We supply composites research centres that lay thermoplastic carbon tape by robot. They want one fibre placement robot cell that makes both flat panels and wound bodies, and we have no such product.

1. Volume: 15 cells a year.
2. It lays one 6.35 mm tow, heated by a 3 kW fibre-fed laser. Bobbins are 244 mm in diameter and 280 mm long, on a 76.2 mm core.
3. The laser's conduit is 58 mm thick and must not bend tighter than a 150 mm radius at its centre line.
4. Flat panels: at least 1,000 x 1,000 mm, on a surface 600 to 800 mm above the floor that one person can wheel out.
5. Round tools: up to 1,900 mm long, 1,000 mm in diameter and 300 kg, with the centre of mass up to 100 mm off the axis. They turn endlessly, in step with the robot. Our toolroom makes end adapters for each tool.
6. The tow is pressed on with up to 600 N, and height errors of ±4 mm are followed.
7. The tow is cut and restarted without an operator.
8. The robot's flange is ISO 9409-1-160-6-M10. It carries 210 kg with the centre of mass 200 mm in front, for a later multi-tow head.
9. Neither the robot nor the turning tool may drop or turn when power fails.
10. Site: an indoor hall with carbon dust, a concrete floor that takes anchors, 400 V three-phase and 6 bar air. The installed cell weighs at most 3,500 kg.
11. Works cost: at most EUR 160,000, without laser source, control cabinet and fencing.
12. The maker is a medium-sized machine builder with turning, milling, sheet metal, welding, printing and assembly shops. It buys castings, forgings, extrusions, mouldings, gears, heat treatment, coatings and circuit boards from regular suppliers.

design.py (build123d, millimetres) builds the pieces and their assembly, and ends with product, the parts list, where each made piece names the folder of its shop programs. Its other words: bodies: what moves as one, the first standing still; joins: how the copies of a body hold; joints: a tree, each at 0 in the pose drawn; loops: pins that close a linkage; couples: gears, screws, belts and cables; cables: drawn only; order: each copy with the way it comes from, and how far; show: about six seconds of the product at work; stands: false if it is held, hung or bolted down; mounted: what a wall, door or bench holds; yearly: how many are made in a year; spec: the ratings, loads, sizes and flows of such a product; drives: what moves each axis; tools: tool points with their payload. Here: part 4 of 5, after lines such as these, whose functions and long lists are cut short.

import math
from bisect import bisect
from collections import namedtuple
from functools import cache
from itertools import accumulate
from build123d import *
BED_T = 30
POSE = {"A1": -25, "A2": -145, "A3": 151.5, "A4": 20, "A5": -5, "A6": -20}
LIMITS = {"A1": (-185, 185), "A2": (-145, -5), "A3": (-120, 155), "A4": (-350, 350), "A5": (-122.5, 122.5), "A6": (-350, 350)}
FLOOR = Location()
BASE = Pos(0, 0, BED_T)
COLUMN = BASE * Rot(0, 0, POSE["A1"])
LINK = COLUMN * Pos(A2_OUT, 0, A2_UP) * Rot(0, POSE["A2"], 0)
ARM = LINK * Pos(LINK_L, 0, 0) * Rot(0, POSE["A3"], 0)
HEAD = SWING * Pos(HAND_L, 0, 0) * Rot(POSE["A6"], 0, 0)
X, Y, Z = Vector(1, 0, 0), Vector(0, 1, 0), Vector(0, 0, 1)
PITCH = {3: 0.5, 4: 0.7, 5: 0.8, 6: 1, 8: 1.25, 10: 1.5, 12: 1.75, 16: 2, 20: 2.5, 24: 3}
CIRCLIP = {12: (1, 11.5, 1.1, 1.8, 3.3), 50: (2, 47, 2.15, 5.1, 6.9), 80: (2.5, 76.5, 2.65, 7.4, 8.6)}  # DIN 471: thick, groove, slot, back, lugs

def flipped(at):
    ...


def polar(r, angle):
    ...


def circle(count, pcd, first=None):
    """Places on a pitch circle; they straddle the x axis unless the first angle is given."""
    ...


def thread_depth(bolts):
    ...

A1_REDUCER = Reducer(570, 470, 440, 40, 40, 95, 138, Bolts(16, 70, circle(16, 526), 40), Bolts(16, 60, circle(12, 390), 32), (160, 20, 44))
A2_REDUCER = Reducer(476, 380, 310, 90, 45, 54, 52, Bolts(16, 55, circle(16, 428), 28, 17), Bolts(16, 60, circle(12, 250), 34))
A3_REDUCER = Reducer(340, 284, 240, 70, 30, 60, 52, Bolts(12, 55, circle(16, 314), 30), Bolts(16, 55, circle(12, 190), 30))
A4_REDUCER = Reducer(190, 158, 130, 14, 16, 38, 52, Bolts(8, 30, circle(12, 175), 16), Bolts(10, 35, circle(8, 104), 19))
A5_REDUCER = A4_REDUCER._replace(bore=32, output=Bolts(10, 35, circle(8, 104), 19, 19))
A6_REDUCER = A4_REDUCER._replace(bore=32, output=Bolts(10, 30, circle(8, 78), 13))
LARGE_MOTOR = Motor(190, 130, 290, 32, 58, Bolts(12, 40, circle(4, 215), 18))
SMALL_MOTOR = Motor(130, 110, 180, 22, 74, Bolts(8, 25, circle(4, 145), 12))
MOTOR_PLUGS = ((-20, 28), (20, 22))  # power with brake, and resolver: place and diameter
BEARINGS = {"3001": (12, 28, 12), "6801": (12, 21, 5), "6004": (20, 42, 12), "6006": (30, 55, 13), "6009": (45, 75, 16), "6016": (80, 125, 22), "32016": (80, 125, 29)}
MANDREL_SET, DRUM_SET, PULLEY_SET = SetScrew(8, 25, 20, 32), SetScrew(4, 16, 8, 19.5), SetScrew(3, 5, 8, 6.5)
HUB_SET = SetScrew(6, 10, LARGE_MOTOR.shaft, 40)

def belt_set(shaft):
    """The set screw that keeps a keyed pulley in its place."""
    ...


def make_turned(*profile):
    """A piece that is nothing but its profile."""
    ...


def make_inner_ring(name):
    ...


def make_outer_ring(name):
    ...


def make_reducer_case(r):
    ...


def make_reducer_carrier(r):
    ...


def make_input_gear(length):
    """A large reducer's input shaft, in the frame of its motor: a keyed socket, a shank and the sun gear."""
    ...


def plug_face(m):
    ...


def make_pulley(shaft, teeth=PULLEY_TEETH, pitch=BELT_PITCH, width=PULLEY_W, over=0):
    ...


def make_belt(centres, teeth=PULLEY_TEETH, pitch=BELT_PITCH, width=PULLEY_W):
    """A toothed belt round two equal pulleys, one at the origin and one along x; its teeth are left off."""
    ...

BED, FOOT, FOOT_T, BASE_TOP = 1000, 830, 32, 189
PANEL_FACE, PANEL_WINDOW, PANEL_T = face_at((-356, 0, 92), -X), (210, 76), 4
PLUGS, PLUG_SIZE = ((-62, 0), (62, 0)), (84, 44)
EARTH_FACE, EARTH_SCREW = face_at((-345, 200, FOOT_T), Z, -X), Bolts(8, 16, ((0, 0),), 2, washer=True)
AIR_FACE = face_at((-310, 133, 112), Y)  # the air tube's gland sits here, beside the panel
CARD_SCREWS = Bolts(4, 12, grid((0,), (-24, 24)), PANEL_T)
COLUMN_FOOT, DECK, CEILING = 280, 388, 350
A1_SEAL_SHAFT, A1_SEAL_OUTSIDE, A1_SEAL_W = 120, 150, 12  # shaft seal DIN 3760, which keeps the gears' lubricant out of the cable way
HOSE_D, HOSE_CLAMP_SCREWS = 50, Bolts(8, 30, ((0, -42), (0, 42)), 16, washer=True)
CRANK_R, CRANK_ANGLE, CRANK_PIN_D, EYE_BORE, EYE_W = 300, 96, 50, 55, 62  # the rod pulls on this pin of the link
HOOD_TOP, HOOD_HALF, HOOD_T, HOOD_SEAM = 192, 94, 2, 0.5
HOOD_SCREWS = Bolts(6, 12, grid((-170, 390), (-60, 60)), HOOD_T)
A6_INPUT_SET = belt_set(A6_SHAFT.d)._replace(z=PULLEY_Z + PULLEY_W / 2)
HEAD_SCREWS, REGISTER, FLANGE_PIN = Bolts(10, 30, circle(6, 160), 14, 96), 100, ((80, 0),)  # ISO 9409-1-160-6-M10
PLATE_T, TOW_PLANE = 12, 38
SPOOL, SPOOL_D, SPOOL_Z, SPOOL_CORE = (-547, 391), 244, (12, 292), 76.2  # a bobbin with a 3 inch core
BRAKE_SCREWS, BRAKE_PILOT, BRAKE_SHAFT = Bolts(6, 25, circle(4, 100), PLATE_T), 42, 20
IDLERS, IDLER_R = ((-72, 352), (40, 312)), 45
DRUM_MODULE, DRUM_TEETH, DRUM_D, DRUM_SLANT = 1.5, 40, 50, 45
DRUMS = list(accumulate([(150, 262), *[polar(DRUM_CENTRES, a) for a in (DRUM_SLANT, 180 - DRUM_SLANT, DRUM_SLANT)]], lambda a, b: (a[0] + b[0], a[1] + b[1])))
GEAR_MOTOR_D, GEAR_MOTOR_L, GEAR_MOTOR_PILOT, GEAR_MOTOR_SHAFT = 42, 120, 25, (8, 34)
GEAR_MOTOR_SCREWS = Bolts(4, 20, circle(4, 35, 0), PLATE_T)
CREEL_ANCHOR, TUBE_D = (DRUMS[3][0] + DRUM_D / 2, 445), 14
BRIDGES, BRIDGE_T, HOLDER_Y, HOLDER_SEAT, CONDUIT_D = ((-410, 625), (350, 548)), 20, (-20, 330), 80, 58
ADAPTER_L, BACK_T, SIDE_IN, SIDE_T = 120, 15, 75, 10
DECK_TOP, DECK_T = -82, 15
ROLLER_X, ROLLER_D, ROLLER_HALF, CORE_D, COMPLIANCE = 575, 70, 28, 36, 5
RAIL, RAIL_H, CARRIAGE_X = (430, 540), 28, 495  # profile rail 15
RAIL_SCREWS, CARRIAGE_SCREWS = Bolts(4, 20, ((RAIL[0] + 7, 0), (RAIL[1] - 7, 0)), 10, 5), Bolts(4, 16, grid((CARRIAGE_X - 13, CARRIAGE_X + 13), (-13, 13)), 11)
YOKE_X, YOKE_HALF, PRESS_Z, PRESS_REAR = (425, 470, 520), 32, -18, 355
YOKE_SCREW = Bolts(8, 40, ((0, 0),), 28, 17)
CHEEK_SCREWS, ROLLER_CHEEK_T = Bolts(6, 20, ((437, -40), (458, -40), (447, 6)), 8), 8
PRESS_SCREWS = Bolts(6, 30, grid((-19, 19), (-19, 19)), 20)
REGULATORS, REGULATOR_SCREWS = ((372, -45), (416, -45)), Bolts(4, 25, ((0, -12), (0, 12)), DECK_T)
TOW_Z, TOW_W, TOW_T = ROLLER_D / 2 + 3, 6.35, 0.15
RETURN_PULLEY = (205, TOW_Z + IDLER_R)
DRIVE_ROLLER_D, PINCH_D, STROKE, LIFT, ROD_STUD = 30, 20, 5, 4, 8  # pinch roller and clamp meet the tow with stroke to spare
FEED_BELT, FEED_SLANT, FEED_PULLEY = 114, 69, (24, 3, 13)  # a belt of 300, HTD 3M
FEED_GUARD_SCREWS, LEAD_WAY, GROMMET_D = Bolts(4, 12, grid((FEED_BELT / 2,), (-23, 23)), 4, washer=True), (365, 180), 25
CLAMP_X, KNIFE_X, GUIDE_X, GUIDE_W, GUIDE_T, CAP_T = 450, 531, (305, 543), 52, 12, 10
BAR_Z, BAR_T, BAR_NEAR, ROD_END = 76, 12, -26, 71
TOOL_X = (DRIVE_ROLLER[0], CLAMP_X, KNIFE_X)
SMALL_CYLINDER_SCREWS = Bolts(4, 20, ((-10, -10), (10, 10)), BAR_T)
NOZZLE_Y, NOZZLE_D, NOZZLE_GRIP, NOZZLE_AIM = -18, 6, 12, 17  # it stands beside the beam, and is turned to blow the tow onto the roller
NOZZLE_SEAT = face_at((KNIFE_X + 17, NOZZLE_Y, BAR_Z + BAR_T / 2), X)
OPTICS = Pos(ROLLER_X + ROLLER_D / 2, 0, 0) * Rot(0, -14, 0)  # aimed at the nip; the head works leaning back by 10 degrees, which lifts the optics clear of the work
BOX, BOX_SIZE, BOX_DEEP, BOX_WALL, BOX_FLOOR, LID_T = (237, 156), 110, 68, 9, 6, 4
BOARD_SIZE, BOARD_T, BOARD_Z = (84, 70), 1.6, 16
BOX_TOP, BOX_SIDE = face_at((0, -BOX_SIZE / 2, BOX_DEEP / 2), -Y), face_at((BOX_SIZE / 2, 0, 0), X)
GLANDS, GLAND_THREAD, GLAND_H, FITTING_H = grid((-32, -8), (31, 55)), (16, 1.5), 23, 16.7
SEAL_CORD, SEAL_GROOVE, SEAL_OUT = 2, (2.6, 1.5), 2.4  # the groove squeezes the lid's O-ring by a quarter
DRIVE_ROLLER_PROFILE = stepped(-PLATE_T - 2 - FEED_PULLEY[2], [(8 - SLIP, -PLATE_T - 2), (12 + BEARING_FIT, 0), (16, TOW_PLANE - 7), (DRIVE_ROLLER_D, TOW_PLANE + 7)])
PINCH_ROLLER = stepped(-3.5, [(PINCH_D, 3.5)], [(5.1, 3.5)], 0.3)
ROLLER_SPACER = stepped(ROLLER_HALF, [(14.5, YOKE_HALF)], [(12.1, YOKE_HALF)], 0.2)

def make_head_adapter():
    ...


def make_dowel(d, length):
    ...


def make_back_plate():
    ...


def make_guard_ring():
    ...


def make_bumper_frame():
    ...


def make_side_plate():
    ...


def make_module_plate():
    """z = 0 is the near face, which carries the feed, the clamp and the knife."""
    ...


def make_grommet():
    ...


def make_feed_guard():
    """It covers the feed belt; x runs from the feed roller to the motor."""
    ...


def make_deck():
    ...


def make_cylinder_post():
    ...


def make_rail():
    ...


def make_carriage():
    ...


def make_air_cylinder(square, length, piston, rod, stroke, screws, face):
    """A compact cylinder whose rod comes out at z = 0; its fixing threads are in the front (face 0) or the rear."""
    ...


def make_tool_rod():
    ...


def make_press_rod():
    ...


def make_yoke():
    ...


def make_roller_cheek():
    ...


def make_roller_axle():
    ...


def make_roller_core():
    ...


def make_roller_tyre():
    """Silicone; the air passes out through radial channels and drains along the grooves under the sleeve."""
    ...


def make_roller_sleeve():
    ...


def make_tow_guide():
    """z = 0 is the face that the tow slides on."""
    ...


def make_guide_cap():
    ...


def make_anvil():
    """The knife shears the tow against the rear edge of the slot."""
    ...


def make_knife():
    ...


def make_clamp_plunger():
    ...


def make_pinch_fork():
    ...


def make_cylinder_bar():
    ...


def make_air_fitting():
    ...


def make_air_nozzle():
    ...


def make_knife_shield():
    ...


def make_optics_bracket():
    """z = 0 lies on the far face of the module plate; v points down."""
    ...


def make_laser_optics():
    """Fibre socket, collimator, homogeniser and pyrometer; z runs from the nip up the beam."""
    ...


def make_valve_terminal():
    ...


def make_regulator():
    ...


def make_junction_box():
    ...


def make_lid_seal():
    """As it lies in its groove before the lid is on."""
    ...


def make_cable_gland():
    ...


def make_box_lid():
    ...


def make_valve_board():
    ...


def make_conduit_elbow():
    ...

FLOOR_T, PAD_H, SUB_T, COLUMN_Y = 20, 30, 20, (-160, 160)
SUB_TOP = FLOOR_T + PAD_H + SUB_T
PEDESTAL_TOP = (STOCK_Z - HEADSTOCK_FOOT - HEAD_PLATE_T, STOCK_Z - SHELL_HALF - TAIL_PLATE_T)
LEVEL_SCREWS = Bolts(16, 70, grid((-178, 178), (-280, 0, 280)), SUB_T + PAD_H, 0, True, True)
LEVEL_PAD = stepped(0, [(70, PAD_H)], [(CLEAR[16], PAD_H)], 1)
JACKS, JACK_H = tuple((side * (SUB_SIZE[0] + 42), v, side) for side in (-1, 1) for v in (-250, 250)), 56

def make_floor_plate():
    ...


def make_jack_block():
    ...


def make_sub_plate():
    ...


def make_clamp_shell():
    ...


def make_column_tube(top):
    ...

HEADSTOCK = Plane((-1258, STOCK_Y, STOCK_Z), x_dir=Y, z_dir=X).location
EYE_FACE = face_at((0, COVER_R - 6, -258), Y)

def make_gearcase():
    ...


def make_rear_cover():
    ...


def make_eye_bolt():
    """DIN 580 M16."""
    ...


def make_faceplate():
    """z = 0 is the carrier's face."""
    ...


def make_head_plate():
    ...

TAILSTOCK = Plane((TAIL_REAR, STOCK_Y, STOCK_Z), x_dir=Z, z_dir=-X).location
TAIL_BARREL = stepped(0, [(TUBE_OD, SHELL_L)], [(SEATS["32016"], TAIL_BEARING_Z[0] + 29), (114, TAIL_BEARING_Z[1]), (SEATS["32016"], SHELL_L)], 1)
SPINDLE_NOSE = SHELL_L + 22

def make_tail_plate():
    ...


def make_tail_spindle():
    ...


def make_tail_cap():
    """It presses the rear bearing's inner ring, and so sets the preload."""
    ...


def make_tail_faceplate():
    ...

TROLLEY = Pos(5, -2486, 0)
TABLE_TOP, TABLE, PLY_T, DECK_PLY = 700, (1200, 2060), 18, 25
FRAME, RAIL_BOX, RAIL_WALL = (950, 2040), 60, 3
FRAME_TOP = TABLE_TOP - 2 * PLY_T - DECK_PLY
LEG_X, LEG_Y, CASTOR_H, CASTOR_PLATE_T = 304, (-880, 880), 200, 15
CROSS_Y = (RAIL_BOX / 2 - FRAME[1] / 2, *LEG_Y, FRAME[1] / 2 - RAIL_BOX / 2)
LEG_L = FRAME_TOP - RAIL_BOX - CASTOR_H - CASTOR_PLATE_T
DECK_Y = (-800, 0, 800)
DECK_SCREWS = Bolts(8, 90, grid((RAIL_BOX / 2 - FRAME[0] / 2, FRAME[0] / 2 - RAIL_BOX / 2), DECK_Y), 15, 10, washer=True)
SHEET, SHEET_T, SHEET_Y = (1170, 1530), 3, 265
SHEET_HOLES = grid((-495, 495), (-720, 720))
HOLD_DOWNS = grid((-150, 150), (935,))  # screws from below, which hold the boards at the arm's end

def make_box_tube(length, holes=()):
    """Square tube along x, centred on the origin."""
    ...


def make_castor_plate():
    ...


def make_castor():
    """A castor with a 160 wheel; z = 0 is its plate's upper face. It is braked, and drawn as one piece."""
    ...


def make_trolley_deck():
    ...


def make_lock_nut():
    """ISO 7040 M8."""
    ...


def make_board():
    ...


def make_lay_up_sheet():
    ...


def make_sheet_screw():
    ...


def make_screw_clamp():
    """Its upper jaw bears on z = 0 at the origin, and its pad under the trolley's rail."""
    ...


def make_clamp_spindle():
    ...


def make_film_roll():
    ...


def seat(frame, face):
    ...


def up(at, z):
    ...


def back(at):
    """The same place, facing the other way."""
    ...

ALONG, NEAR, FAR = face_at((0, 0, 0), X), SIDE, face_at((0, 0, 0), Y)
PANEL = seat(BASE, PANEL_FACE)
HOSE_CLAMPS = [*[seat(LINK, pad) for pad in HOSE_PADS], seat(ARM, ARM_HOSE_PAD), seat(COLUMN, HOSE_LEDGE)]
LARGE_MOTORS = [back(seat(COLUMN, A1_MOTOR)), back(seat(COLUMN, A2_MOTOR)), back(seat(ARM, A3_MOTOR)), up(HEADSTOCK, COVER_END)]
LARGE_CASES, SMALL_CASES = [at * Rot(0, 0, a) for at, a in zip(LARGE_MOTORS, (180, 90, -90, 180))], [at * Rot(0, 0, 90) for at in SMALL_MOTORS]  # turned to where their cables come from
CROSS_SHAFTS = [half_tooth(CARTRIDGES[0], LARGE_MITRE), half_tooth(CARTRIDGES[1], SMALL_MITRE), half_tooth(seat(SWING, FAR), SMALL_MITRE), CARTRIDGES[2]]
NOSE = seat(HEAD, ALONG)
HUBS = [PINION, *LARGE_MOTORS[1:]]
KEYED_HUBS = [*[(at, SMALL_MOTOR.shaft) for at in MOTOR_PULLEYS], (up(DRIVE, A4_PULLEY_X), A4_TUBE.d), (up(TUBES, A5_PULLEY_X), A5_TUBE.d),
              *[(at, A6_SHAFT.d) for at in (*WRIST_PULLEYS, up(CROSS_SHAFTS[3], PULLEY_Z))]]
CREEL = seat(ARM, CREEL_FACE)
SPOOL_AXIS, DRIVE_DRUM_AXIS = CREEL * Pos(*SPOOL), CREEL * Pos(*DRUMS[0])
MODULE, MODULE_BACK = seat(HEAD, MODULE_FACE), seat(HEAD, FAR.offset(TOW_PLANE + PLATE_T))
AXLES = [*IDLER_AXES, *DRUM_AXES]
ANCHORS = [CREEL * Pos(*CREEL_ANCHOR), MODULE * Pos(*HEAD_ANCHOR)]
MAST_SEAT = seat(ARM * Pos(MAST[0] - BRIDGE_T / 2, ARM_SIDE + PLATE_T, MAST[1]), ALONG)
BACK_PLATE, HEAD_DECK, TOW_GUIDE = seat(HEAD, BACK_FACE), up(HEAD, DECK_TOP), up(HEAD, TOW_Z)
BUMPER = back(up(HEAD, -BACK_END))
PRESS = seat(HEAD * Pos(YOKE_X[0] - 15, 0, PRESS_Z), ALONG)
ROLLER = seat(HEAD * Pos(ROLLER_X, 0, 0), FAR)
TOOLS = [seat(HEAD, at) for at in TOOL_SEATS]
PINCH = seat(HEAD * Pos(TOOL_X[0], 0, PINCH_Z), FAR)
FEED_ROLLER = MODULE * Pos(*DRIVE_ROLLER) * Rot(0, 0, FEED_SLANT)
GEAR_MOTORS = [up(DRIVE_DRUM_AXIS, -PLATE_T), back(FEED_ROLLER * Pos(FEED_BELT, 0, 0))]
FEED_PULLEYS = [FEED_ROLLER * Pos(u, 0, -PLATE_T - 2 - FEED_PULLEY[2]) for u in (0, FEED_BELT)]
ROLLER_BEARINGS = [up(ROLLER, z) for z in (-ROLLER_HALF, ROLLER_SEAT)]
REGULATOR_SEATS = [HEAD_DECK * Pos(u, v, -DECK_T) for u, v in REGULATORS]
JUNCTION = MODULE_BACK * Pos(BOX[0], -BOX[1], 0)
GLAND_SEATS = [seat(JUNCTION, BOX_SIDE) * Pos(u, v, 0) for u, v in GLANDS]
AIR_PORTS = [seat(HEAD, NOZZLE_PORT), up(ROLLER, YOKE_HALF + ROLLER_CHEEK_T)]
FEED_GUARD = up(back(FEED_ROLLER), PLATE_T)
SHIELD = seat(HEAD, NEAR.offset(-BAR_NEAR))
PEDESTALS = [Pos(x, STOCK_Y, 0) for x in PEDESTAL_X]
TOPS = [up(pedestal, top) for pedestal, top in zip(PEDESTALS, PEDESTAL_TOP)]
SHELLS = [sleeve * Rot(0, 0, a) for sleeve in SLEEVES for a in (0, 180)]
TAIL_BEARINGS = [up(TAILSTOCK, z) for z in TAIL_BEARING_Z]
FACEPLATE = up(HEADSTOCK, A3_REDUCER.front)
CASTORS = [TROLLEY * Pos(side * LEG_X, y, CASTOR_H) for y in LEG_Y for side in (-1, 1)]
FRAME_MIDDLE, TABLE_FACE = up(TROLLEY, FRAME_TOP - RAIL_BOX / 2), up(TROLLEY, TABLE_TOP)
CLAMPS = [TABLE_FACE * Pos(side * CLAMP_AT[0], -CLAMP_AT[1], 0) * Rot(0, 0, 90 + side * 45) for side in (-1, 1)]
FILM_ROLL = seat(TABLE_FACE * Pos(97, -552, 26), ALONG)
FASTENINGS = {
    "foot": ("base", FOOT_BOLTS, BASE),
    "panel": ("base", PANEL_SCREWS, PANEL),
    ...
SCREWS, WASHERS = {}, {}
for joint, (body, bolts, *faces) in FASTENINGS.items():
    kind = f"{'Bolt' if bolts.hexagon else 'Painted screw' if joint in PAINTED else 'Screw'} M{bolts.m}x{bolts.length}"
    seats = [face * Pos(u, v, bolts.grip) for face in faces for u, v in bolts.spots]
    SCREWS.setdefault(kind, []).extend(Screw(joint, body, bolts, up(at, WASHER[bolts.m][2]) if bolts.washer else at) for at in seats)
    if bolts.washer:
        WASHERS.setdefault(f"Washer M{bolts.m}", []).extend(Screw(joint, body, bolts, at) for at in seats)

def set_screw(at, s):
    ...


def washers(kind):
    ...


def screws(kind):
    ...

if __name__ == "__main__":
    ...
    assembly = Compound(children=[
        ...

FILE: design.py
        NOSE * Pos(*FLANGE_PIN[0], -12) * make_dowel(10, 20),  # Flange pin-1
        NOSE * make_head_adapter(),  # Head adapter-1
        BACK_PLATE * make_back_plate(),  # Back plate-1
        BACK_PLATE * make_guard_ring(),  # Guard ring-1
        BUMPER * make_bumper_frame(),  # Bumper frame-1
        MODULE * make_module_plate(),  # Module plate-1
        MODULE * Pos(*LEAD_WAY) * make_grommet(),  # Grommet-1
        *[seat(HEAD, NEAR.offset(z)) * make_side_plate() for z in (SIDE_IN, -SIDE_IN - SIDE_T)],  # Side plate
        HEAD_DECK * make_deck(),  # Head deck-1
        HEAD * make_cylinder_post(),  # Cylinder post-1
        PRESS * make_air_cylinder(52, 55, 40, 14, 2 * COMPLIANCE, PRESS_SCREWS, 1),  # Press cylinder-1
        PRESS * make_press_rod(),  # Press rod-1
        HEAD_DECK * make_rail(),  # Rail-1
        HEAD_DECK * make_carriage(),  # Carriage-1
        HEAD * make_yoke(),  # Yoke-1
        *[seat(HEAD, NEAR.offset(z)) * make_roller_cheek() for z in (YOKE_HALF, -YOKE_HALF - ROLLER_CHEEK_T)],  # Roller cheek
        ROLLER * make_roller_axle(),  # Roller axle-1
        *[at * make_outer_ring("6801") for at in ROLLER_BEARINGS],  # Roller bearing
        *[at * make_inner_ring("6801") for at in ROLLER_BEARINGS],  # Roller inner ring
        ROLLER * make_roller_core(),  # Roller core-1
        *[at * make_turned(*ROLLER_SPACER) for at in (back(ROLLER), ROLLER)],  # Roller spacer
        ROLLER * make_roller_tyre(),  # Roller tyre-1
        ROLLER * make_roller_sleeve(),  # Roller sleeve-1
        FEED_ROLLER * make_turned(*DRIVE_ROLLER_PROFILE),  # Feed roller-1
        *[at * make_pulley(GEAR_MOTOR_SHAFT[0], *FEED_PULLEY) for at in FEED_PULLEYS],  # Feed pulley
        *[set_screw(at, PULLEY_SET) for at in FEED_PULLEYS],  # Pulley set screw
        set_screw(SPOOL_AXIS, MANDREL_SET),  # Mandrel set screw-1
        set_screw(DRIVE_DRUM_AXIS, DRUM_SET),  # Drum set screw-1
        FEED_PULLEYS[0] * make_belt(FEED_BELT, *FEED_PULLEY),  # Feed belt-1
        FEED_GUARD * make_feed_guard(),  # Feed guard-1
        TOW_GUIDE * make_tow_guide(),  # Tow guide-1
        TOW_GUIDE * make_anvil(),  # Anvil-1
        TOW_GUIDE * make_guide_cap(),  # Guide cap-1
        HEAD * make_cylinder_bar(),  # Cylinder bar-1
        *[at * make_air_cylinder(29, 36, 16, 8, STROKE, SMALL_CYLINDER_SCREWS, 0) for at in TOOLS],  # Tool cylinder
        *[at * make_tool_rod() for at in TOOLS],  # Tool rod
        HEAD * Pos(TOOL_X[0], 0, 0) * make_pinch_fork(),  # Pinch fork-1
        up(PINCH, -9) * make_dowel(5, 18),  # Pinch pin-1
        PINCH * make_turned(*PINCH_ROLLER),  # Pinch roller-1
        HEAD * Pos(CLAMP_X, 0, 0) * make_clamp_plunger(),  # Clamp plunger-1
        HEAD * Pos(KNIFE_X, 0, 0) * make_knife(),  # Knife-1
        HEAD * Pos(NOZZLE_SEAT.origin - X * NOZZLE_GRIP) * Rot(NOZZLE_AIM, 0, 0) * make_air_nozzle(),  # Air nozzle-1
        *[at * make_air_fitting() for at in AIR_PORTS],  # Air fitting
        SHIELD * make_knife_shield(),  # Knife shield-1
        MODULE_BACK * make_optics_bracket(),  # Optics bracket-1
        HEAD * OPTICS * make_laser_optics(),  # Laser optics-1
        up(HEAD_DECK, -DECK_T) * make_valve_terminal(),  # Valve terminal-1
        *[at * make_regulator() for at in REGULATOR_SEATS],  # Air regulator
        JUNCTION * make_junction_box(),  # Junction box-1
        up(JUNCTION, BOARD_Z) * make_valve_board(),  # Valve board-1
        up(JUNCTION, BOX_DEEP) * make_box_lid(),  # Box lid-1
        up(JUNCTION, BOX_DEEP - SEAL_GROOVE[1] + SEAL_CORD / 2) * make_lid_seal(),  # Lid seal-1
        *[at * make_cable_gland() for at in (*GLAND_SEATS, seat(BASE, AIR_FACE))],  # Cable gland
        seat(JUNCTION, BOX_TOP) * make_conduit_elbow(),  # Conduit elbow-1
        *[up(at, FLOOR_T) * make_floor_plate() for at in PEDESTALS],  # Floor plate
        *[at * Pos(u, v, FLOOR_T) * make_turned(*LEVEL_PAD) for at in PEDESTALS for u, v in LEVEL_SCREWS.spots],  # Level pad
        *[at * Pos(u, v, FLOOR_T) * make_jack_block() for at in PEDESTALS for u, v, _ in JACKS],  # Jack block
        *[up(at, SUB_TOP - SUB_T) * make_sub_plate() for at in PEDESTALS],  # Sub plate
        *[at * make_clamp_shell() for at in SHELLS],  # Clamp shell
        *[PEDESTALS[0] * Pos(0, y, SUB_TOP + 5) * make_column_tube(PEDESTAL_TOP[0]) for y in COLUMN_Y],  # Headstock tube
        *[PEDESTALS[1] * Pos(0, y, SUB_TOP + 5) * make_column_tube(PEDESTAL_TOP[1]) for y in COLUMN_Y],  # Tailstock tube
        TOPS[0] * make_head_plate(),  # Headstock plate-1
        HEADSTOCK * make_gearcase(),  # Gearcase-1
        HEADSTOCK * make_rear_cover(),  # Rear cover-1
        seat(HEADSTOCK, EYE_FACE) * make_eye_bolt(),  # Eye bolt-1
        HEADSTOCK * make_reducer_case(A3_REDUCER),  # Headstock reducer case-1
        HEADSTOCK * make_reducer_carrier(A3_REDUCER),  # Headstock reducer carrier-1
        LARGE_MOTORS[3] * make_input_gear(385),  # Headstock reducer input-1
        FACEPLATE * make_faceplate(),  # Faceplate-1
        TOPS[1] * make_tail_plate(),  # Tailstock plate-1
        TAILSTOCK * make_turned(*TAIL_BARREL),  # Tail barrel-1
        *[at * make_outer_ring("32016") for at in TAIL_BEARINGS],  # Tail bearing
        *[at * make_inner_ring("32016") for at in TAIL_BEARINGS],  # Tail inner ring
        TAILSTOCK * make_tail_spindle(),  # Tail spindle-1
        up(TAILSTOCK, SPINDLE_NOSE) * make_tail_faceplate(),  # Tail faceplate-1
        back(TAIL_BEARINGS[0]) * make_tail_cap(),  # Tail cap-1
        *[FRAME_MIDDLE * Pos(side * (FRAME[0] - RAIL_BOX) / 2, 0, 0) * Rot(0, 0, 90) * make_box_tube(FRAME[1], DECK_Y) for side in (-1, 1)],  # Side rail
        *[FRAME_MIDDLE * Pos(0, y, 0) * make_box_tube(FRAME[0] - 2 * RAIL_BOX) for y in CROSS_Y],  # Cross rail
        *[up(at, CASTOR_PLATE_T + LEG_L / 2) * Rot(0, 90, 0) * make_box_tube(LEG_L) for at in CASTORS],  # Leg
        *[at * make_castor_plate() for at in CASTORS],  # Castor plate
        *[at * make_castor() for at in CASTORS],  # Castor
        up(TROLLEY, FRAME_TOP) * make_trolley_deck(),  # Trolley deck-1
        *[back(FRAME_MIDDLE * Pos(u, v, -RAIL_BOX / 2)) * make_lock_nut() for u, v in DECK_SCREWS.spots],  # Deck nut
        *[up(TABLE_FACE, -k * PLY_T) * make_board() for k in (1, 2)],  # Table board
        TABLE_FACE * Pos(0, SHEET_Y, 0) * make_lay_up_sheet(),  # Lay-up sheet-1
        *[TABLE_FACE * Pos(u, v + SHEET_Y, SHEET_T) * make_sheet_screw() for u, v in SHEET_HOLES],  # Sheet screw
        *[back(TROLLEY * Pos(u, v, FRAME_TOP + DECK_SCREWS.sunk)) * make_sheet_screw() for u, v in HOLD_DOWNS],  # Board screw
        *[at * make_screw_clamp() for at in CLAMPS],  # Screw clamp
        *[at * make_clamp_spindle() for at in CLAMPS],  # Clamp spindle
        FILM_ROLL * make_film_roll(),  # Film roll-1
        *washers("Washer M4"),  # Washer M4
        *washers("Washer M6"),  # Washer M6
        *washers("Washer M8"),  # Washer M8
        *washers("Washer M10"),  # Washer M10
        *washers("Washer M16"),  # Washer M16
        *screws("Screw M3x8"),  # Screw M3x8
        *screws("Screw M4x10"),  # Screw M4x10
        *screws("Screw M4x12"),  # Screw M4x12
        *screws("Screw M4x16"),  # Screw M4x16
        *screws("Screw M4x20"),  # Screw M4x20
        *screws("Screw M4x25"),  # Screw M4x25
        *screws("Screw M5x16"),  # Screw M5x16
        *screws("Screw M5x25"),  # Screw M5x25
        *screws("Screw M6x12"),  # Screw M6x12
        *screws("Screw M6x16"),  # Screw M6x16
        *screws("Screw M6x20"),  # Screw M6x20
        *screws("Screw M6x25"),  # Screw M6x25
        *screws("Screw M6x30"),  # Screw M6x30
        *screws("Screw M8x16"),  # Screw M8x16
        *screws("Screw M8x25"),  # Screw M8x25
        *screws("Screw M8x30"),  # Screw M8x30
        *screws("Screw M8x40"),  # Screw M8x40
        *screws("Screw M8x90"),  # Screw M8x90
        *screws("Screw M10x16"),  # Screw M10x16
        *screws("Screw M10x30"),  # Screw M10x30
        *screws("Screw M10x35"),  # Screw M10x35
        *screws("Screw M10x40"),  # Screw M10x40
        *screws("Screw M10x60"),  # Screw M10x60
        *screws("Screw M10x70"),  # Screw M10x70
        *screws("Screw M12x25"),  # Screw M12x25
        *screws("Screw M12x35"),  # Screw M12x35
        *screws("Screw M12x40"),  # Screw M12x40
        *screws("Screw M12x55"),  # Screw M12x55
        *screws("Screw M12x160"),  # Screw M12x160
        *screws("Screw M16x55"),  # Screw M16x55
        *screws("Screw M16x60"),  # Screw M16x60
        *screws("Screw M16x70"),  # Screw M16x70
        *screws("Painted screw M5x16"),  # Painted screw M5x16
        *screws("Painted screw M16x55"),  # Painted screw M16x55
        *screws("Painted screw M16x60"),  # Painted screw M16x60
        *screws("Bolt M16x55"),  # Bolt M16x55
        *screws("Bolt M16x70"),  # Bolt M16x70
        *screws("Bolt M24x60"),  # Bolt M24x60
    ])


# ---------------------------------------------------------------- the product's description
def point(at, x=0, y=0, z=0):
    return [round(c, 3) for c in (at * Pos(x, y, z)).position]


def way(at, along=Z):
    return [round(c, 6) for c in (at * Pos(along)).position - at.position]


def copies(name, *numbers):
    return [f"{name}-{n}" for n in numbers or (1,)]


def every(name, count):
    return copies(name, *range(1, count + 1))


def one(*names):
    return [f"{name}-1" for name in names]


def screws_where(test, among=SCREWS):
    return [f"{kind}-{n}" for kind, found in among.items() for n, s in enumerate(found, 1) if test(s)]


def made(name, material, finish, **more):
    return {name: {"folder": name.lower().replace(" ", "_").replace("-", "_"), "material": material, "finish": finish, **more}}


def bought(name, sold_as, finish, grams, material="steel", **more):
    return {name: {"bought": sold_as, "finish": finish, "material": material, "grams": grams, **more}}


def threads(face, bolts):
    at = face.location
    return [{"male": False, "d": bolts.m, "pitch": PITCH[bolts.m], "from": point(at, u, v), "to": point(at, u, v, -thread_depth(bolts))} for u, v in bolts.spots]


def stud(d, pitch, z0, z1, male=True):
    return {"male": male, "d": d, "pitch": pitch, "from": [0, 0, z0], "to": [0, 0, z1]}


def set_thread(s, outside):
    """The thread for a set screw in a hub of this diameter."""
    return [{"male": False, "d": s.m, "pitch": PITCH[s.m], "from": [0, outside / 2, s.z], "to": [0, s.shaft / 2, s.z]}]


def circlip(name, d, grams):
    """It is spread with pliers to go on, and springs into its groove."""
    thick, groove, slot, *_ = CIRCLIP[d]
    return bought(name, f"shaft circlip DIN 471 {d} x {thick}, groove {groove} x {slot}", "blackened steel", grams, "spring steel", flexible=True)


def reducer(axis, r, ratio, torque, kg, case, input_grams, **input_words):
    """case: the per cent of the mass that is in the case."""
    name = f"cycloidal reducer {r.flange}, {ratio}:1, {torque} N m, with main bearings and seals"
    return {**bought(f"{axis} reducer case", name, BLACK, round(10 * kg * case)), **bought(f"{axis} reducer input", name, "steel", input_grams, **input_words),
            **bought(f"{axis} reducer carrier", name, "steel", round(10 * kg * (100 - case)), threads=threads(Plane.XY.offset(r.front), r.output))}


def servomotor(size, name, kg):
    shares = {"motor": (BLACK, 620), "rotor": ("steel", 270), "brake": ("steel", 90), "resolver": ("steel", 20)}
    return {k: v for part, (finish, share) in shares.items() for k, v in bought(f"{size} {part}", name, finish, share * kg).items()}


def bearing(outer, inner, size, kind, grams):
    name = f"{kind} {size}, {' x '.join(map(str, BEARINGS[size]))}, {'sealed' if 'ball' in kind else 'greased'}"
    return {**bought(outer, name, "steel", round(0.6 * grams)), **bought(inner, name, "steel", round(0.4 * grams))}


def hinge(name, on, moves, at, along=Z, **more):
    return {"name": name, "type": "hinge", "on": on, "moves": moves, "at": point(at), "axis": way(at, along), **more}


def axis(name, on, moves, at, along):
    return hinge(name, on, moves, at, along, range=[end - POSE[name] for end in LIMITS[name]])


def shaft(name, on, at, **more):
    return hinge(name, on, name, at, **more)


def slide(name, on, moves, at, travel):
    return {"name": name, "type": "slide", "on": on, "moves": moves, "at": point(at), "axis": way(at), "range": travel}


def reduces(rotor, joint, ratio, unit):
    return {"follows": rotor, "drive": joint, "ratio": ratio, "between": one(f"{unit} reducer input", f"{unit} reducer carrier"), "unit": True}


def meshes(follows, drive, ratio, *between):
    return {"follows": follows, "drive": drive, "ratio": ratio, "between": list(between)}


def belted(follows, drive, belt, *between):
    return {"follows": follows, "drive": drive, "between": list(between), "belt": belt}


def put(names, at=None, travel=0, along=Z):
    """A step of the assembly: the copies come in along a direction of the place."""
    return {"put": [names] if isinstance(names, str) else names, **({"from": way(at, along), "travel": travel} if at else {})}


def drive_in(joint):
    _, bolts, face, *_ = FASTENINGS[joint]
    return put(screws_where(lambda s: s.joint == joint), face, bolts.length + bolts.sunk + 2)


def washers_and_screws(joint):
    _, bolts, face, *_ = FASTENINGS[joint]
    return [put(screws_where(lambda s: s.joint == joint, WASHERS), face, bolts.sunk + 5), drive_in(joint)]


def group(name, *steps):
    return {"group": name, "steps": list(steps)}


def keyed(name, at):
    return put(name, at, 12, X)


def keyed_inside(name, at, travel):
    """A key that is laid into a shaft which already stands in its housing."""
    return {"put": [name], "path": [[round(10 * c, 3) for c in way(at, X)], [round(-travel * c, 3) for c in way(at)]]}


def motor_parts(size, n, rotor=None):
    return [f"{size} motor-{n}", rotor or f"{size} rotor-{n}", f"{size} brake-{n}", f"{size} resolver-{n}"]


def motor_steps(n, hub, travel):
    """A large motor goes in, and comes out again, with its pinion or its reducer's input shaft."""
    at = LARGE_MOTORS[n - 1]
    return [group(f"motor {n}", put(motor_parts("Large", n)), put(hub, at, 60), put(f"Hub set screw-{n}", HUBS[n - 1], 20, Y)), put(f"@motor {n}", at, travel, -Z)]


def locked(n):
    return put(f"Wrist set screw-{n}", KEYED_HUBS[n - 1][0], 40, Y)


def reducer_parts(unit):
    return one(f"{unit} reducer case", f"{unit} reducer carrier")


def rings(name, n=1):
    return [f"{name} bearing-{n}", f"{name} inner ring-{n}"]


def cross_shaft_steps(n, housing, gear, hub, lock):
    at = CROSS_SHAFTS[n - 1]
    return [put(f"Cross shaft-{n}"), put(rings("Cross", 2 * n - 1), at, 70, -Z), put(housing, at, 110), put(rings("Cross", 2 * n), at, 50), put(f"Cross spacer-{n}", at, 50, -Z),
            keyed(f"Small key-{2 * n - 1}", at), keyed(f"Small key-{2 * n}", at), put(gear, at, 40, -Z), put(hub, at, 30), locked(lock)]


def wheel_steps(n, wheel):
    """An axle with its bearing and its pulley or drum."""
    at = AXLES[n - 1]
    return [group(f"wheel {n}", put(wheel), put(rings("Wheel", n), at, 50, -Z), put(f"Axle-{n}", at, 50, -Z), put(f"Axle circlip-{n}", at, 15)), put(f"@wheel {n}", at, 70)]


def sleeve_steps(k):
    """Two clamp shells close on their tube."""
    return [*[put(f"Clamp shell-{2 * k + side + 1}", SHELLS[2 * k + side], 120, X) for side in (0, 1)], *[drive_in(f"sleeve {k} {side}") for side in (0, 1)]]


def pedestal_steps(p, tube):
    columns = [step for c in (0, 1) for step in (group(f"column {p} {c}", put(f"{tube}-{c + 1}"), *sleeve_steps(4 * p + 2 * c), *sleeve_steps(4 * p + 2 * c + 1)), put(f"@column {p} {c}", FLOOR, 50))]
    return [put(f"Floor plate-{p + 1}", FLOOR, 30), put(copies("Level pad", *range(6 * p + 1, 6 * p + 7)), FLOOR, 40),
            group(f"pedestal {p}", put(f"Sub plate-{p + 1}"), *columns, drive_in(f"sub plate {p}")), put(f"@pedestal {p}", FLOOR, 60)]


def via(body, at, *points):
    """Stations of a cable on one body: (x, y, z) in the place's coordinates, or (x, y, z, direction)."""
    return [(body, Vector(point(at, *p[:3])), Vector(way(at, p[3])).normalized() if len(p) > 3 else None) for p in points]


def aimed(stations):
    """Where no direction is given, the cable runs midway between its neighbours."""
    chords = [(b[1] - a[1]).normalized() for a, b in zip(stations, stations[1:])]
    return [(body, p, d or (a + b).normalized()) for (body, p, d), a, b in zip(stations, [chords[0], *chords], [*chords, chords[-1]])]


def strand(trunk, u, v):
    """One cable of a bundle, which keeps its place in the bundle's section."""
    across, out = X, []
    for body, p, d in aimed(trunk):
        across = (across - d * across.dot(d)).normalized()
        out.append((body, p + across * u + d.cross(across) * v, d))
    return out


def cable(d, *runs, finish="black rubber"):
    return {"d": d, "finish": finish, "through": [[body, [round(c, 2) for c in p], [round(c, 4) for c in to]] for body, p, to in aimed([s for run in runs for s in run])]}


def into_plug(body, case, motor, plug, lead=70):
    return via(body, seat(case, plug_face(motor)), (MOTOR_PLUGS[plug][0], 0, lead, -Z), (MOTOR_PLUGS[plug][0], 0, 0, -Z))


def round_wheel(body, at, centre, r, *angles):
    """The tow's way round a wheel, in the sense in which the angles run."""
    sense = math.copysign(90, angles[-1] - angles[0])
    return via(body, at, *[(*tuple(Vector(*centre) + Vector(*polar(r + TOW_T, a)))[:2], TOW_PLANE, Vector(*polar(1, a + sense))) for a in angles])


POWER_D, RESOLVER_D, SUPPLY_D, AIR_D = 12, 7, 12, 4
GUIDE_RUN = [*via("base", BASE, (0, 0, 150, Z)), *via("column", COLUMN, (0, 0, DECK, Z))]
DECK_RUN = via("column", COLUMN, (0, -62, DECK + 62, -Y), (0, -200, 412), (10, -330, 400), (70, -450, 410))
LINK_RUN = via("link", LINK, (40, -450, 230), (110, -425, 90), (160, -350, 0), (300, -308, 0), (700, -305, 44, X), (1150, -298, 36), (1290, -315, 15), (1370, -400, -20))
ARM_RUN = via("arm", ARM, (110, -440, 40), (240, -330, 30), (265, -215, -40), (170, -168, -180), (0, -165, -240), (-230, -175, -190))

# Each motor: its body, its case, its size, the places of its two cables in the bundle, the trunk that they follow, and their last stretch.
MOTOR_LEADS = [
    ("column", LARGE_CASES[0], LARGE_MOTOR, ((-28, 12), (-18, 26)), [], via("column", COLUMN, (-10, 70, 500), (-80, 230, 590))),
    ("column", LARGE_CASES[1], LARGE_MOTOR, ((28, 12), (18, 26)), [], via("column", COLUMN, (15, 70, 500), (50, 210, 620))),
    ("arm", LARGE_CASES[2], LARGE_MOTOR, ((7, 7), (0, 19)), [*DECK_RUN, *LINK_RUN, *ARM_RUN[:3]], via("arm", ARM, (310, -130, -165), (320, 0, -215), (320, 200, -150))),
    ("arm", SMALL_CASES[0], SMALL_MOTOR, ((-7, 7), (-19, 0)), [*DECK_RUN, *LINK_RUN, *ARM_RUN], via("arm", ARM, (-340, -215, 0))),
    ("arm", SMALL_CASES[1], SMALL_MOTOR, ((7, -7), (19, 0)), [*DECK_RUN, *LINK_RUN, *ARM_RUN], []),
    ("arm", SMALL_CASES[2], SMALL_MOTOR, ((-7, -7), (0, -19)), [*DECK_RUN, *LINK_RUN, *ARM_RUN], via("arm", ARM, (-340, -215, -100))),
]


def motor_cable(k, plug):
    body, case, motor, places, trunk, branch = MOTOR_LEADS[k]
    start = (0, 10 * k - 25, -110, -Z) if plug else (PLUGS[0][0] + 20 * (k // 2 - 1), 14 * (k % 2) - 7, PANEL_T - 24, -Z)
    floor = via("base", BASE, (places[plug][0] - 65, places[plug][1], 85, X))
    last = [(body, p + Z * 14 * plug, d) for _, p, d in branch]
    return cable((POWER_D, RESOLVER_D)[plug], via("base", PANEL, start), floor, strand(GUIDE_RUN + trunk, *places[plug]), last, into_plug(body, case, motor, plug))


def air_line(*runs, d=AIR_D):
    return cable(d, *runs, finish="#6fb2d8 plastic")


def valve_port(valve, port):
    u, z = 188 + 26 * valve, -160 - 18 * port
    return via("head", HEAD, (u, 36, z, Y), (u + 8, 85, z + 2))


def through_plate(k):
    """One of the seven air lines that lie round the feed motor's lead in the grommet."""
    u, v = LEAD_WAY
    return strand(via("head", HEAD, (372, 112, -110), (385, 108, 110), (u + 10, 88, v - 8), (u, 56, v, -Y), (u, 30, v, -Y)), *circle(7, 13)[k])


def tool_line(k, port):
    """Port 0 drives a tool down, port 1 lifts it."""
    u, z = TOOL_X[k] - 14.5, BAR_Z + BAR_T + 28 - 18 * port
    return air_line(valve_port(k, port), through_plate(2 * k + port), via("head", HEAD, ((u + LEAD_WAY[0]) / 2, 12, 184), (u - 24, 16, z + 36), (u - 12, 8, z + 2), (u, 8, z, X)))


def from_box(k):
    return via("head", GLAND_SEATS[k], (0, 0, -20, Z), (0, 0, GLAND_H + 2, Z))


HOSE_START, HOSE_END = via("column", HOSE_CLAMPS[3], (-25, 0, 26, X)), via("arm", HOSE_CLAMPS[2], (25, 0, 26, X))
HOSE_LOOP = via("column", COLUMN, (-90, -590, 260), (20, -680, 250), (150, -670, 310), (200, -580, 420))  # the slack that A2 draws out
HOLDER_BACK, HOLDER_FRONT, (HOLDER_NEAR, HOLDER_FAR) = BRIDGES[0], BRIDGES[1], HOLDER_Y
FIBRE_BEND = (HOLDER_FAR - HOLDER_NEAR) / 2  # the laser conduit turns on this radius behind the rear holders
FIBRE_TURN = (HOLDER_BACK[0] - 70 - FIBRE_BEND, HOLDER_NEAR + FIBRE_BEND, HOLDER_BACK[1], -Y)
TIES = [(-680, 760, 2980), (-210, 630, 2890), (-1400, 1150, 2310), (-2270, 1680, 1200)]  # where the hangers' cords hold the conduits
HANGERS = [(-580, 710, 3170), (-80, 570, 3150), (-1600, 1280, 2520), (-2690, 1870, 1270)]  # the spring balancers that pay these cords out from wall and ceiling are left off

# Rails, from the cabinet that is left out, which holds their fuses, through the two sockets on the base:
#   servo drives, 400 V three-phase, 7.3 kVA, 25 A fuses: A1, A2, A3 (20 A, 50 A peak) and A4, A5, A6 (8 A, 20 A peak) each through its own cable of 4 x 2.5 mm2 from socket 1;
#     the headstock motor through its own pair of cables from the floor. The two-channel stop circuit of pendant and doors cuts these drives, the brake outputs and the laser.
#   earth: the fourth core of each motor cable to that motor's case, and 16 mm2 from the cabinet to the lug on the base.
#   brakes, 24 V 6 A, 7.5 A fuse: one output a motor, on the fifth and sixth core of its motor cable.
#   resolvers: six leads to the converter in the base, whose 24 V 0.5 A and data come from socket 2.
#   tools, 24 V 12 A with its signals, 15 A fuse: from socket 2 through the hose on the link arm to the creel (drum motor 5 A with encoder, spool brake 1 A with tachometer),
#     and on through the air conduit to the junction box on the head. There the valve board switches the five valves (0.05 A each), and the feed motor (5 A, with encoder) and the pyrometer are plugged in.
#   air, 6 bar: through the gland on the base, then along the same way, where its tube and the tools' cable are drawn as one
#     The first regulator feeds the valves: pinch, clamp, knife, compaction (through the second regulator, which sets 30 to 750 N), and cooling for the nozzle and the roller.
#   laser, 3 kW: its fibre and cooling water come from the floor through the laser conduit to the optics.
CABLES = [
    *[motor_cable(k, plug) for k in range(len(MOTOR_LEADS)) for plug in (0, 1)],
    cable(6, via("base", PANEL, (PLUGS[1][0] - 20, 0, PANEL_T - 24, -Z), (36, 0, -60), (14, 0, -80, -X))),
    cable(SUPPLY_D, via("base", PANEL, (PLUGS[1][0] + 12, 0, PANEL_T - 24, -Z)), via("base", BASE, (-85, -26, 85, X)), strand(GUIDE_RUN, -20, -26),
          via("column", COLUMN, (-40, -75, 445), (-100, -210, 400)), HOSE_START),
    cable(HOSE_D, HOSE_START, via("column", HOSE_CLAMPS[3], (0, 0, 26, X)), HOSE_LOOP, via("link", LINK, (221, -440, 206)), via("link", HOSE_CLAMPS[0], (0, 0, 26, X)),
          via("link", LINK, (634, -428, 136), (890, -420, 176)), via("link", HOSE_CLAMPS[1], (0, 0, 26, X)), via("link", LINK, (1350, -470, 30), (1415, -445, -110), (1380, -345, -205)),
          via("arm", ARM, (270, -175, 85)), via("arm", HOSE_CLAMPS[2], (0, 0, 26, X)), HOSE_END),
    cable(SUPPLY_D, HOSE_END, via("arm", ARM, (455, -90, 85), (440, 60, 105), (330, 175, 120), (0, 175, 150), (-260, 175, 120, -X))),
    cable(8, via("arm", ARM, (0, 175, 150, X), (90, 290, 215)), via("arm", GEAR_MOTORS[0], (0, 0, -GEAR_MOTOR_L - 30, Z), (0, 0, -GEAR_MOTOR_L, Z))),
    cable(8, via("arm", ARM, (0, 175, 150, -X), (-400, 250, 300)), via("arm", SPOOL_AXIS, (0, 0, -120, Z), (0, 0, -PLATE_T - 70, Z))),
    cable(CONDUIT_D, via("base", FLOOR, (-250, 640, 30), (-480, 1020, 130), (-640, 1280, 620), (-1020, 1400, 920), (-1670, 1550, 900), (-2080, 1640, 930), TIES[3], (-2050, 1530, 1610), (-1710, 1330, 1880),
                         TIES[2], (-1150, 1030, 2580), (-900, 940, 2890), TIES[0]),
          via("arm", ARM, (-38, 300, 1152), (-90, 250, 880), (HOLDER_BACK[0] + 30, HOLDER_FAR, HOLDER_BACK[1], -X), (HOLDER_BACK[0] - 70, HOLDER_FAR, HOLDER_BACK[1], -X), FIBRE_TURN,
              (HOLDER_BACK[0] - 70, HOLDER_NEAR, HOLDER_BACK[1], X), (HOLDER_BACK[0] + 30, HOLDER_NEAR, HOLDER_BACK[1], X), (HOLDER_FRONT[0] - 30, HOLDER_NEAR, HOLDER_FRONT[1], X),
              (HOLDER_FRONT[0] + 70, HOLDER_NEAR, HOLDER_FRONT[1], X), (610, -80, 460), (730, -260, 170), (925, -400, 80), (1090, -500, 240), (1197, -440, 571), (1350, -330, 790)),
          via("head", HEAD, (220, -80, 950)), via("head", HEAD * OPTICS, (0, 0, 808, -Z))),
    cable(CONDUIT_D, via("arm", ARM, (-260, 175, 120, -X), (-532, 175, 120), (-796, 300, 275)), via("base", FLOOR, (-1390, 1215, 2340), (-1110, 1120, 2600), (-770, 980, 2730), (-430, 800, 2880), TIES[1]),
          via("arm", ARM, (299, 380, 1260), (284, 260, 1000), (123, 170, 770)), via("arm", MAST_SEAT, (11, 0, BRIDGE_T / 2, -Z)),
          via("arm", ARM, (-230, 300, 600, Y), (-40, 440, 575, X), (HOLDER_FRONT[0] - 30, HOLDER_FAR, HOLDER_FRONT[1], X), (HOLDER_FRONT[0] + 70, HOLDER_FAR, HOLDER_FRONT[1], X), (640, 290, 460), (893, 230, 262),
              (1228, 200, 168)), via("head", seat(JUNCTION, BOX_TOP), (-130, 0, 84, X), (-20, 0, 84, X))),
    cable(TUBE_D, via("arm", ANCHORS[0], (0, -6, TOW_PLANE, Y)), via("arm", ARM, (368, 90, 689), (546, 67, 990), (791, 43, 1196), (1141, 20, 1286)),
          via("head", HEAD, (88, 8, 1230), (217, 12, 1008), (189, 12, 753), (159, 11, 514)), via("head", ANCHORS[1], (0, 60, TOW_PLANE, -Y), (0, -6, TOW_PLANE, -Y))),
    cable(TOW_T, round_wheel("arm", CREEL, SPOOL, 75, 100, 88), round_wheel("arm", CREEL, IDLERS[0], IDLER_R, 85, 20), round_wheel("arm", CREEL, IDLERS[1], IDLER_R, 200, 260),
          *[round_wheel("arm", CREEL, at, DRUM_D / 2, *angles) for at, angles in zip(DRUMS, ((250, 330, 405), (225, 180, 135), (315, 360, 405), (225, 300, 360)))], via("arm", ANCHORS[0], (0, -6, TOW_PLANE, Y))),
    cable(TOW_T, via("head", ANCHORS[1], (0, -6, TOW_PLANE, -Y)), round_wheel("head", MODULE, RETURN_PULLEY, IDLER_R, 180, 225, 270), via("head", HEAD, (GUIDE_X[1], 0, TOW_Z + TOW_T, X)),
          round_wheel("yoke", MODULE, (ROLLER_X, 0), ROLLER_D / 2, 85, 45, 0)),
    cable(8, from_box(0), via("head", HEAD, (LEAD_WAY[0], 56, LEAD_WAY[1], -Y), (LEAD_WAY[0], 25, LEAD_WAY[1], -Y), (335, -15, 182), (326, -90, 178)),
          via("head", GEAR_MOTORS[1], (0, 0, -GEAR_MOTOR_L - 25, Z), (0, 0, -GEAR_MOTOR_L, Z))),
    cable(6, from_box(1), via("head", HEAD, (380, 100, 260)), via("head", HEAD * OPTICS, (-90, 20, 440), (-55, 0, 470, X)), finish="#6fb2d8 plastic"),
    cable(8, from_box(2), via("head", HEAD, (346, 88, 125), (350, 96, -100), (345, 80, -150), (340, 35, -135), (312, 20, -114, -X))),
    air_line(from_box(3), via("head", HEAD, (354, 110, 125), (360, 110, -110), (366, 70, -160), (REGULATORS[0][0], -23, -135, -Y)), d=8),
    air_line(via("head", HEAD, (REGULATORS[0][0] - 19, -45, -115, -X), (312, -45, -115, -X)), d=8),
    *[tool_line(k, port) for k in range(3) for port in (0, 1)],
    air_line(valve_port(3, 0), via("head", HEAD, (330, 96, -172), (410, 30, -150), (REGULATORS[1][0], -23, -135, -Y))),
    air_line(via("head", HEAD, (REGULATORS[1][0] + 19, -45, -115, X), (458, -15, -120), (440, 90, -118), (385, 104, -40), (372, 90, 12), (368, 60, 10), (368, 26, -6, -Y))),
    air_line(valve_port(3, 1), via("head", HEAD, (345, 104, -130), (400, 104, -40), (400, 90, 8), (400, 60, 8), (400, 26, -6, -Y))),
    air_line(valve_port(4, 0), through_plate(6), via("head", HEAD, (440, 0, 178)), via("head", AIR_PORTS[0], (0, 0, 50, -Z), (0, 0, 2, -Z))),
    air_line(valve_port(4, 1), via("head", HEAD, (350, 104, -150), (480, 110, -50)), via("yoke", AIR_PORTS[1], (-20, 0, 58), (0, 0, 26, -Z), (0, 0, 2, -Z))),
    cable(7, via("base", seat(BASE, EARTH_FACE), (36, 0, 4.5, X), (110, 0, 0), (190, 0, -30), (280, 0, 3.5 - FOOT_T - BED_T, X)), finish="#8fae2e plastic"),
    *[cable(d, via("base", seat(LARGE_CASES[3], plug_face(LARGE_MOTOR)), (MOTOR_PLUGS[plug][0], 0, 0, Z)), via("base", PEDESTALS[0], (-330, 40 * plug - 20, 900), (-390, 40 * plug - 20, 200), (-480, 40 * plug - 20, d / 2, -X)),
            finish="#3f7f78 plastic") for plug, d in enumerate((POWER_D, RESOLVER_D))],
    *[cable(2, via("base", FLOOR, hanger, tie), finish="white plastic") for hanger, tie in zip(HANGERS, TIES)],
]

ORANGE, BLACK, GREY, LIGHT_GREY, PALE, ANODISED = "#e2661a paint", "black paint", "#7d7f83 paint", "#b4b8ba paint", "#b9c4cc paint", "aluminium"
DUCTILE, CAST_ALU, ALU, MILD, C45, GEAR_STEEL, TOOL_STEEL, ACETAL = ("ductile iron", "aluminium A356", "aluminium 6061-T6", "mild steel S235", "steel C45", "case-hardening steel 16MnCr5", "tool steel O1",
                                                                     "acetal (POM)")
SMALL_SERVO = "servomotor 400 V 2.5 kW, 8 N m, to 6000 rpm, with 24 V spring brake of 9 N m and resolver"
GEAR_MOTOR = "brushless planetary gear motor 42, 24 V 100 W, 5:1, 1.2 N m, with driver and encoder"
TOOL_CYLINDER, PRESS_CYLINDER = "compact air cylinder 16 x 5, double acting, non-rotating", "compact air cylinder 40 x 10, double acting, low friction"
BALANCER_UNIT, SPOOL_BRAKE, RAIL_UNIT = "hydropneumatic counterbalance cylinder 63 x 335 with bushed eyes and two nitrogen accumulators, 150 bar", "hysteresis brake 24 V, 2 N m, with tachometer", "profile rail slide 15 x 110"

PIECES = {
    **made("Bedplate", MILD, BLACK), **made("Base", DUCTILE, BLACK), **made("Connector panel", MILD, BLACK), **made("Column", DUCTILE, ORANGE), **made("Cable guide tube", ACETAL, "black plastic"),
    **made("A1 pinion", GEAR_STEEL, "steel"), **made("A1 centre gear", GEAR_STEEL, "steel"), **made("Trunnion pin", C45, "blackened steel"), **made("Crank pin", C45, "blackened steel"),
    **made("Counterbalance cover", "steel DC01", BLACK), **made("Counterbalance far cover", "steel DC01", BLACK),
    **made("Link arm", DUCTILE, ORANGE), **made("Core plug", ALU, BLACK), **made("Hose clamp", "PA12", "black plastic"),
    **made("Arm housing", CAST_ALU, ORANGE), **made("Motor plate", ALU, ORANGE), **made("Wrist housing", CAST_ALU, ORANGE), **made("A4 tube", C45, "steel"), **made("A5 tube", C45, "steel"),
    **made("A6 shaft", C45, "steel"), **made("Fork", CAST_ALU, ORANGE), **made("Fork cover", CAST_ALU, ORANGE), **made("Bearing cartridge", C45, "steel"), **made("Cross shaft", C45, "steel"),
    **made("Gear cover", ALU, ORANGE), **made("A5 hub", C45, "steel"), **made("A6 hub", C45, "steel"), **made("Swing housing", CAST_ALU, ORANGE), **made("Tool flange", C45, "blackened steel"),
    **made("Tube spacer", C45, "steel"), **made("Cross spacer", C45, "steel"), **made("Roller spacer", C45, "steel"), **made("Feed guard", "PA12", "black plastic"),
    **made("Creel plate", ALU, ANODISED), **made("Mandrel", ALU, ANODISED), **made("Mandrel cap", ACETAL, "black plastic"), **made("Axle", C45, "steel"), **made("Tow pulley", ALU, ANODISED),
    **made("Drive drum", ALU, ANODISED), **made("Drum", ALU, ANODISED), **made("Tube anchor", ALU, ANODISED), **made("Guard post", ALU, ANODISED), **made("Drum guard", "acrylic", "clear"),
    **made("Conduit bridge", ALU, BLACK), **made("Conduit holder", ACETAL, "black plastic"), **made("Conduit mast", ALU, ORANGE),
    **made("Head adapter", ALU, ANODISED), **made("Back plate", ALU, ANODISED), **made("Guard ring", ALU, ANODISED), **made("Bumper frame", ALU, ANODISED), **made("Module plate", ALU, ANODISED),
    **made("Side plate", ALU, "#9aa39c paint"), **made("Head deck", ALU, BLACK), **made("Cylinder post", ALU, ANODISED), **made("Yoke", ALU, BLACK), **made("Roller cheek", ALU, BLACK),
    **made("Roller axle", C45, "steel"), **made("Roller core", ALU, ANODISED), **made("Roller tyre", "silicone", "#8c4a3a plastic"), **made("Feed roller", C45, "steel"), **made("Tow guide", ALU, ANODISED),
    **made("Anvil", TOOL_STEEL, "steel"), **made("Guide cap", ALU, ANODISED), **made("Cylinder bar", ALU, ANODISED), **made("Pinch fork", ALU, ANODISED), **made("Pinch roller", ACETAL, "white plastic"),
    **made("Clamp plunger", ACETAL, "white plastic"), **made("Knife", TOOL_STEEL, "steel"), **made("Air nozzle", "stainless steel 304", "stainless steel"), **made("Knife shield", ALU, ANODISED),
    **made("Optics bracket", ALU, ANODISED), **made("Junction box", ALU, ANODISED), **made("Valve board", "FR4", "green plastic"), **made("Box lid", ALU, ANODISED),
    **made("Floor plate", MILD, LIGHT_GREY), **made("Level pad", MILD, "blackened steel"), **made("Jack block", MILD, "blackened steel"), **made("Sub plate", MILD, GREY), **made("Clamp shell", CAST_ALU, GREY),
    **made("Headstock tube", MILD, GREY), **made("Tailstock tube", MILD, GREY), **made("Headstock plate", MILD, GREY), **made("Gearcase", DUCTILE, GREY), **made("Rear cover", CAST_ALU, LIGHT_GREY),
    **made("Faceplate", C45, "steel"), **made("Tailstock plate", MILD, BLACK), **made("Tail barrel", C45, "steel"), **made("Tail spindle", C45, "steel"), **made("Tail faceplate", C45, "steel"),
    **made("Tail cap", ALU, ANODISED), **made("Side rail", MILD, PALE), **made("Cross rail", MILD, PALE), **made("Leg", MILD, PALE), **made("Castor plate", MILD, PALE), **made("Trolley deck", "plywood", "#2b2a30 paint"),
    **made("Table board", "plywood", "beech"), **made("Lay-up sheet", "aluminium 5052-H32", ANODISED),

    **servomotor("Large", "servomotor 400 V 6 kW, 30 N m, to 4500 rpm, with 24 V spring brake of 32 N m and resolver", 26), **servomotor("Small", SMALL_SERVO, 9), **bought("Socket rotor", SMALL_SERVO, "steel", 2300),
    **reducer("A1", A1_REDUCER, 62.5, 4900, 150, 28, 6500), **reducer("A2", A2_REDUCER, 265, 6700, 100, 45, 2000, threads=set_thread(HUB_SET, 52)),
    **reducer("A3", A3_REDUCER, 250, 4900, 55, 36, 2300, threads=set_thread(HUB_SET, 52)), **reducer("A4", A4_REDUCER, 220, 1200, 7, 41, 800), **reducer("A5", A5_REDUCER, 240, 1200, 7, 38, 400),
    **reducer("A6", A6_REDUCER, 155, 800, 7, 38, 440, threads=set_thread(A6_INPUT_SET, A6_REDUCER.bore)), **reducer("Headstock", A3_REDUCER, 150, 3800, 55, 36, 2600, threads=set_thread(HUB_SET, 52)),
    **bought("Counterbalance", BALANCER_UNIT, BLACK, 34000, threads=threads(Plane.XY.offset(HOOD_TOP), HOOD_SCREWS)), **bought("Counterbalance rod", BALANCER_UNIT, "chrome", 8000),
    **bought("Base socket", "heavy-duty socket 16 B, keyed, 500 V 40 A", GREY, 350, "aluminium"),
    **bought("A1 shaft seal", f"rotary shaft seal {A1_SEAL_SHAFT} x {A1_SEAL_OUTSIDE} x {A1_SEAL_W}, type A, nbr", "black rubber", 160, "rubber"),
    **bought("Earth lug", "tubular cable lug 16 mm2, M8", "tin", 9, "copper"),
    **bought("Resolver converter", "resolver-to-digital converter module, 8 channels, 24 V", "aluminium", 450, "aluminium", threads=threads(Plane.XY, CARD_SCREWS)),
    **bearing("A4 tube bearing", "A4 tube inner ring", "6009", "ball bearing", 250), **bearing("A5 tube bearing", "A5 tube inner ring", "6006", "ball bearing", 120),
    **bearing("Cross bearing", "Cross inner ring", "6004", "ball bearing", 69), **bearing("Swing bearing", "Swing inner ring", "6016", "ball bearing", 860),
    **bearing("Wheel bearing", "Wheel inner ring", "3001", "double-row ball bearing", 30), **bearing("Roller bearing", "Roller inner ring", "6801", "ball bearing", 6),
    **bearing("Tail bearing", "Tail inner ring", "32016", "taper roller bearing", 1280),
    **bought("Large needle bearing", "needle bearing HK3020", "steel", 47), **bought("Small needle bearing", "needle bearing HK1616", "steel", 16),
    **bought("Thrust bearing", "needle thrust bearing 16 x 29 x 4, with its two washers", "steel", 12), **circlip("Crank circlip", CRANK_PIN_D, 10), **circlip("Axle circlip", 12, 0.5), **circlip("Holder circlip", HOLDER_SEAT, 27),
    **bought("A4 key", "parallel key DIN 6885 8 x 5 x 18", "steel", 5), **bought("A5 key", "parallel key DIN 6885 8 x 5 x 18", "steel", 5), **bought("Small key", "parallel key DIN 6885 5 x 5 x 18", "steel", 3),
    **{k: v for name, d in (("Motor", 22), ("A4", 45), ("A5", 30), ("Wrist", 16))
       for k, v in bought(f"{name} pulley", f"timing pulley HTD 8M-20, 28 teeth, bore {d} keyed, tapped M5", "steel", 780 - 9 * d, threads=set_thread(belt_set(d), 68)).items()},
    **bought("Motor belt", "timing belt HTD 560-8M-20", "black rubber", 65, "rubber"), **bought("Wrist belt", "timing belt HTD 720-8M-20", "black rubber", 85, "rubber"),
    **bought("A5 mitre pinion", "mitre gear m2.5, 32 teeth, hardened, bore 30 keyed", "steel", 380), **bought("A5 mitre wheel", "mitre gear m2.5, 32 teeth, hardened, bore 16 keyed", "steel", 420),
    **bought("A6 mitre gear", "mitre gear m2.5, 20 teeth, hardened, bore 16 keyed", "steel", 190),
    **bought("Spool brake", SPOOL_BRAKE, BLACK, 3200, threads=threads(Plane.XY, BRAKE_SCREWS)), **bought("Spool brake shaft", SPOOL_BRAKE, "steel", 800),
    **bought("Bobbin", "bobbin of carbon tape 6.35 mm, 3 inch core", "#1c1c1e plastic", 4500, "plastic", prop=True),
    **bought("Gear motor", GEAR_MOTOR, BLACK, 750, threads=threads(Plane.XY, GEAR_MOTOR_SCREWS)), **bought("Gear motor shaft", GEAR_MOTOR, "steel", 90),
    **{f"{name} set screw": {"bought": f"ISO4026 M{s.m}x{s.length}"} for name, s in (("Mandrel", MANDREL_SET), ("Drum", DRUM_SET), ("Pulley", PULLEY_SET), ("Hub", HUB_SET), ("Wrist", A6_INPUT_SET))},
    "Flange pin": {"bought": "ISO2338 10x20"}, "Pinch pin": {"bought": "ISO2338 5x18"},
    **bought("Press cylinder", PRESS_CYLINDER, "aluminium", 330, "aluminium", threads=threads(flipped(Plane.XY.offset(-55)), PRESS_SCREWS)),
    **bought("Press rod", PRESS_CYLINDER, "steel", 90, threads=threads(Plane.XY.offset(15), YOKE_SCREW)),
    **bought("Tool cylinder", TOOL_CYLINDER, "aluminium", 70, "aluminium", threads=threads(Plane.XY, SMALL_CYLINDER_SCREWS)),
    **bought("Tool rod", TOOL_CYLINDER, "steel", 18, threads=[stud(4, PITCH[4], BAR_Z + BAR_T - ROD_END, BAR_Z + BAR_T - ROD_END + ROD_STUD)]),
    **bought("Rail", RAIL_UNIT, "steel", 160), **bought("Carriage", RAIL_UNIT, "steel", 180, threads=threads(Plane.XY.offset(RAIL_H), CARRIAGE_SCREWS)),
    **bought("Roller sleeve", "PTFE shrink sleeve 70 x 0.5", "white plastic", 13, "PTFE"),
    **bought("Feed pulley", "timing pulley HTD 3M-9, 24 teeth, bore 8, tapped M3", "aluminium", 14, "aluminium", threads=set_thread(PULLEY_SET, 22)),
    **bought("Feed belt", "timing belt HTD 300-3M-9", "black rubber", 8, "rubber"),
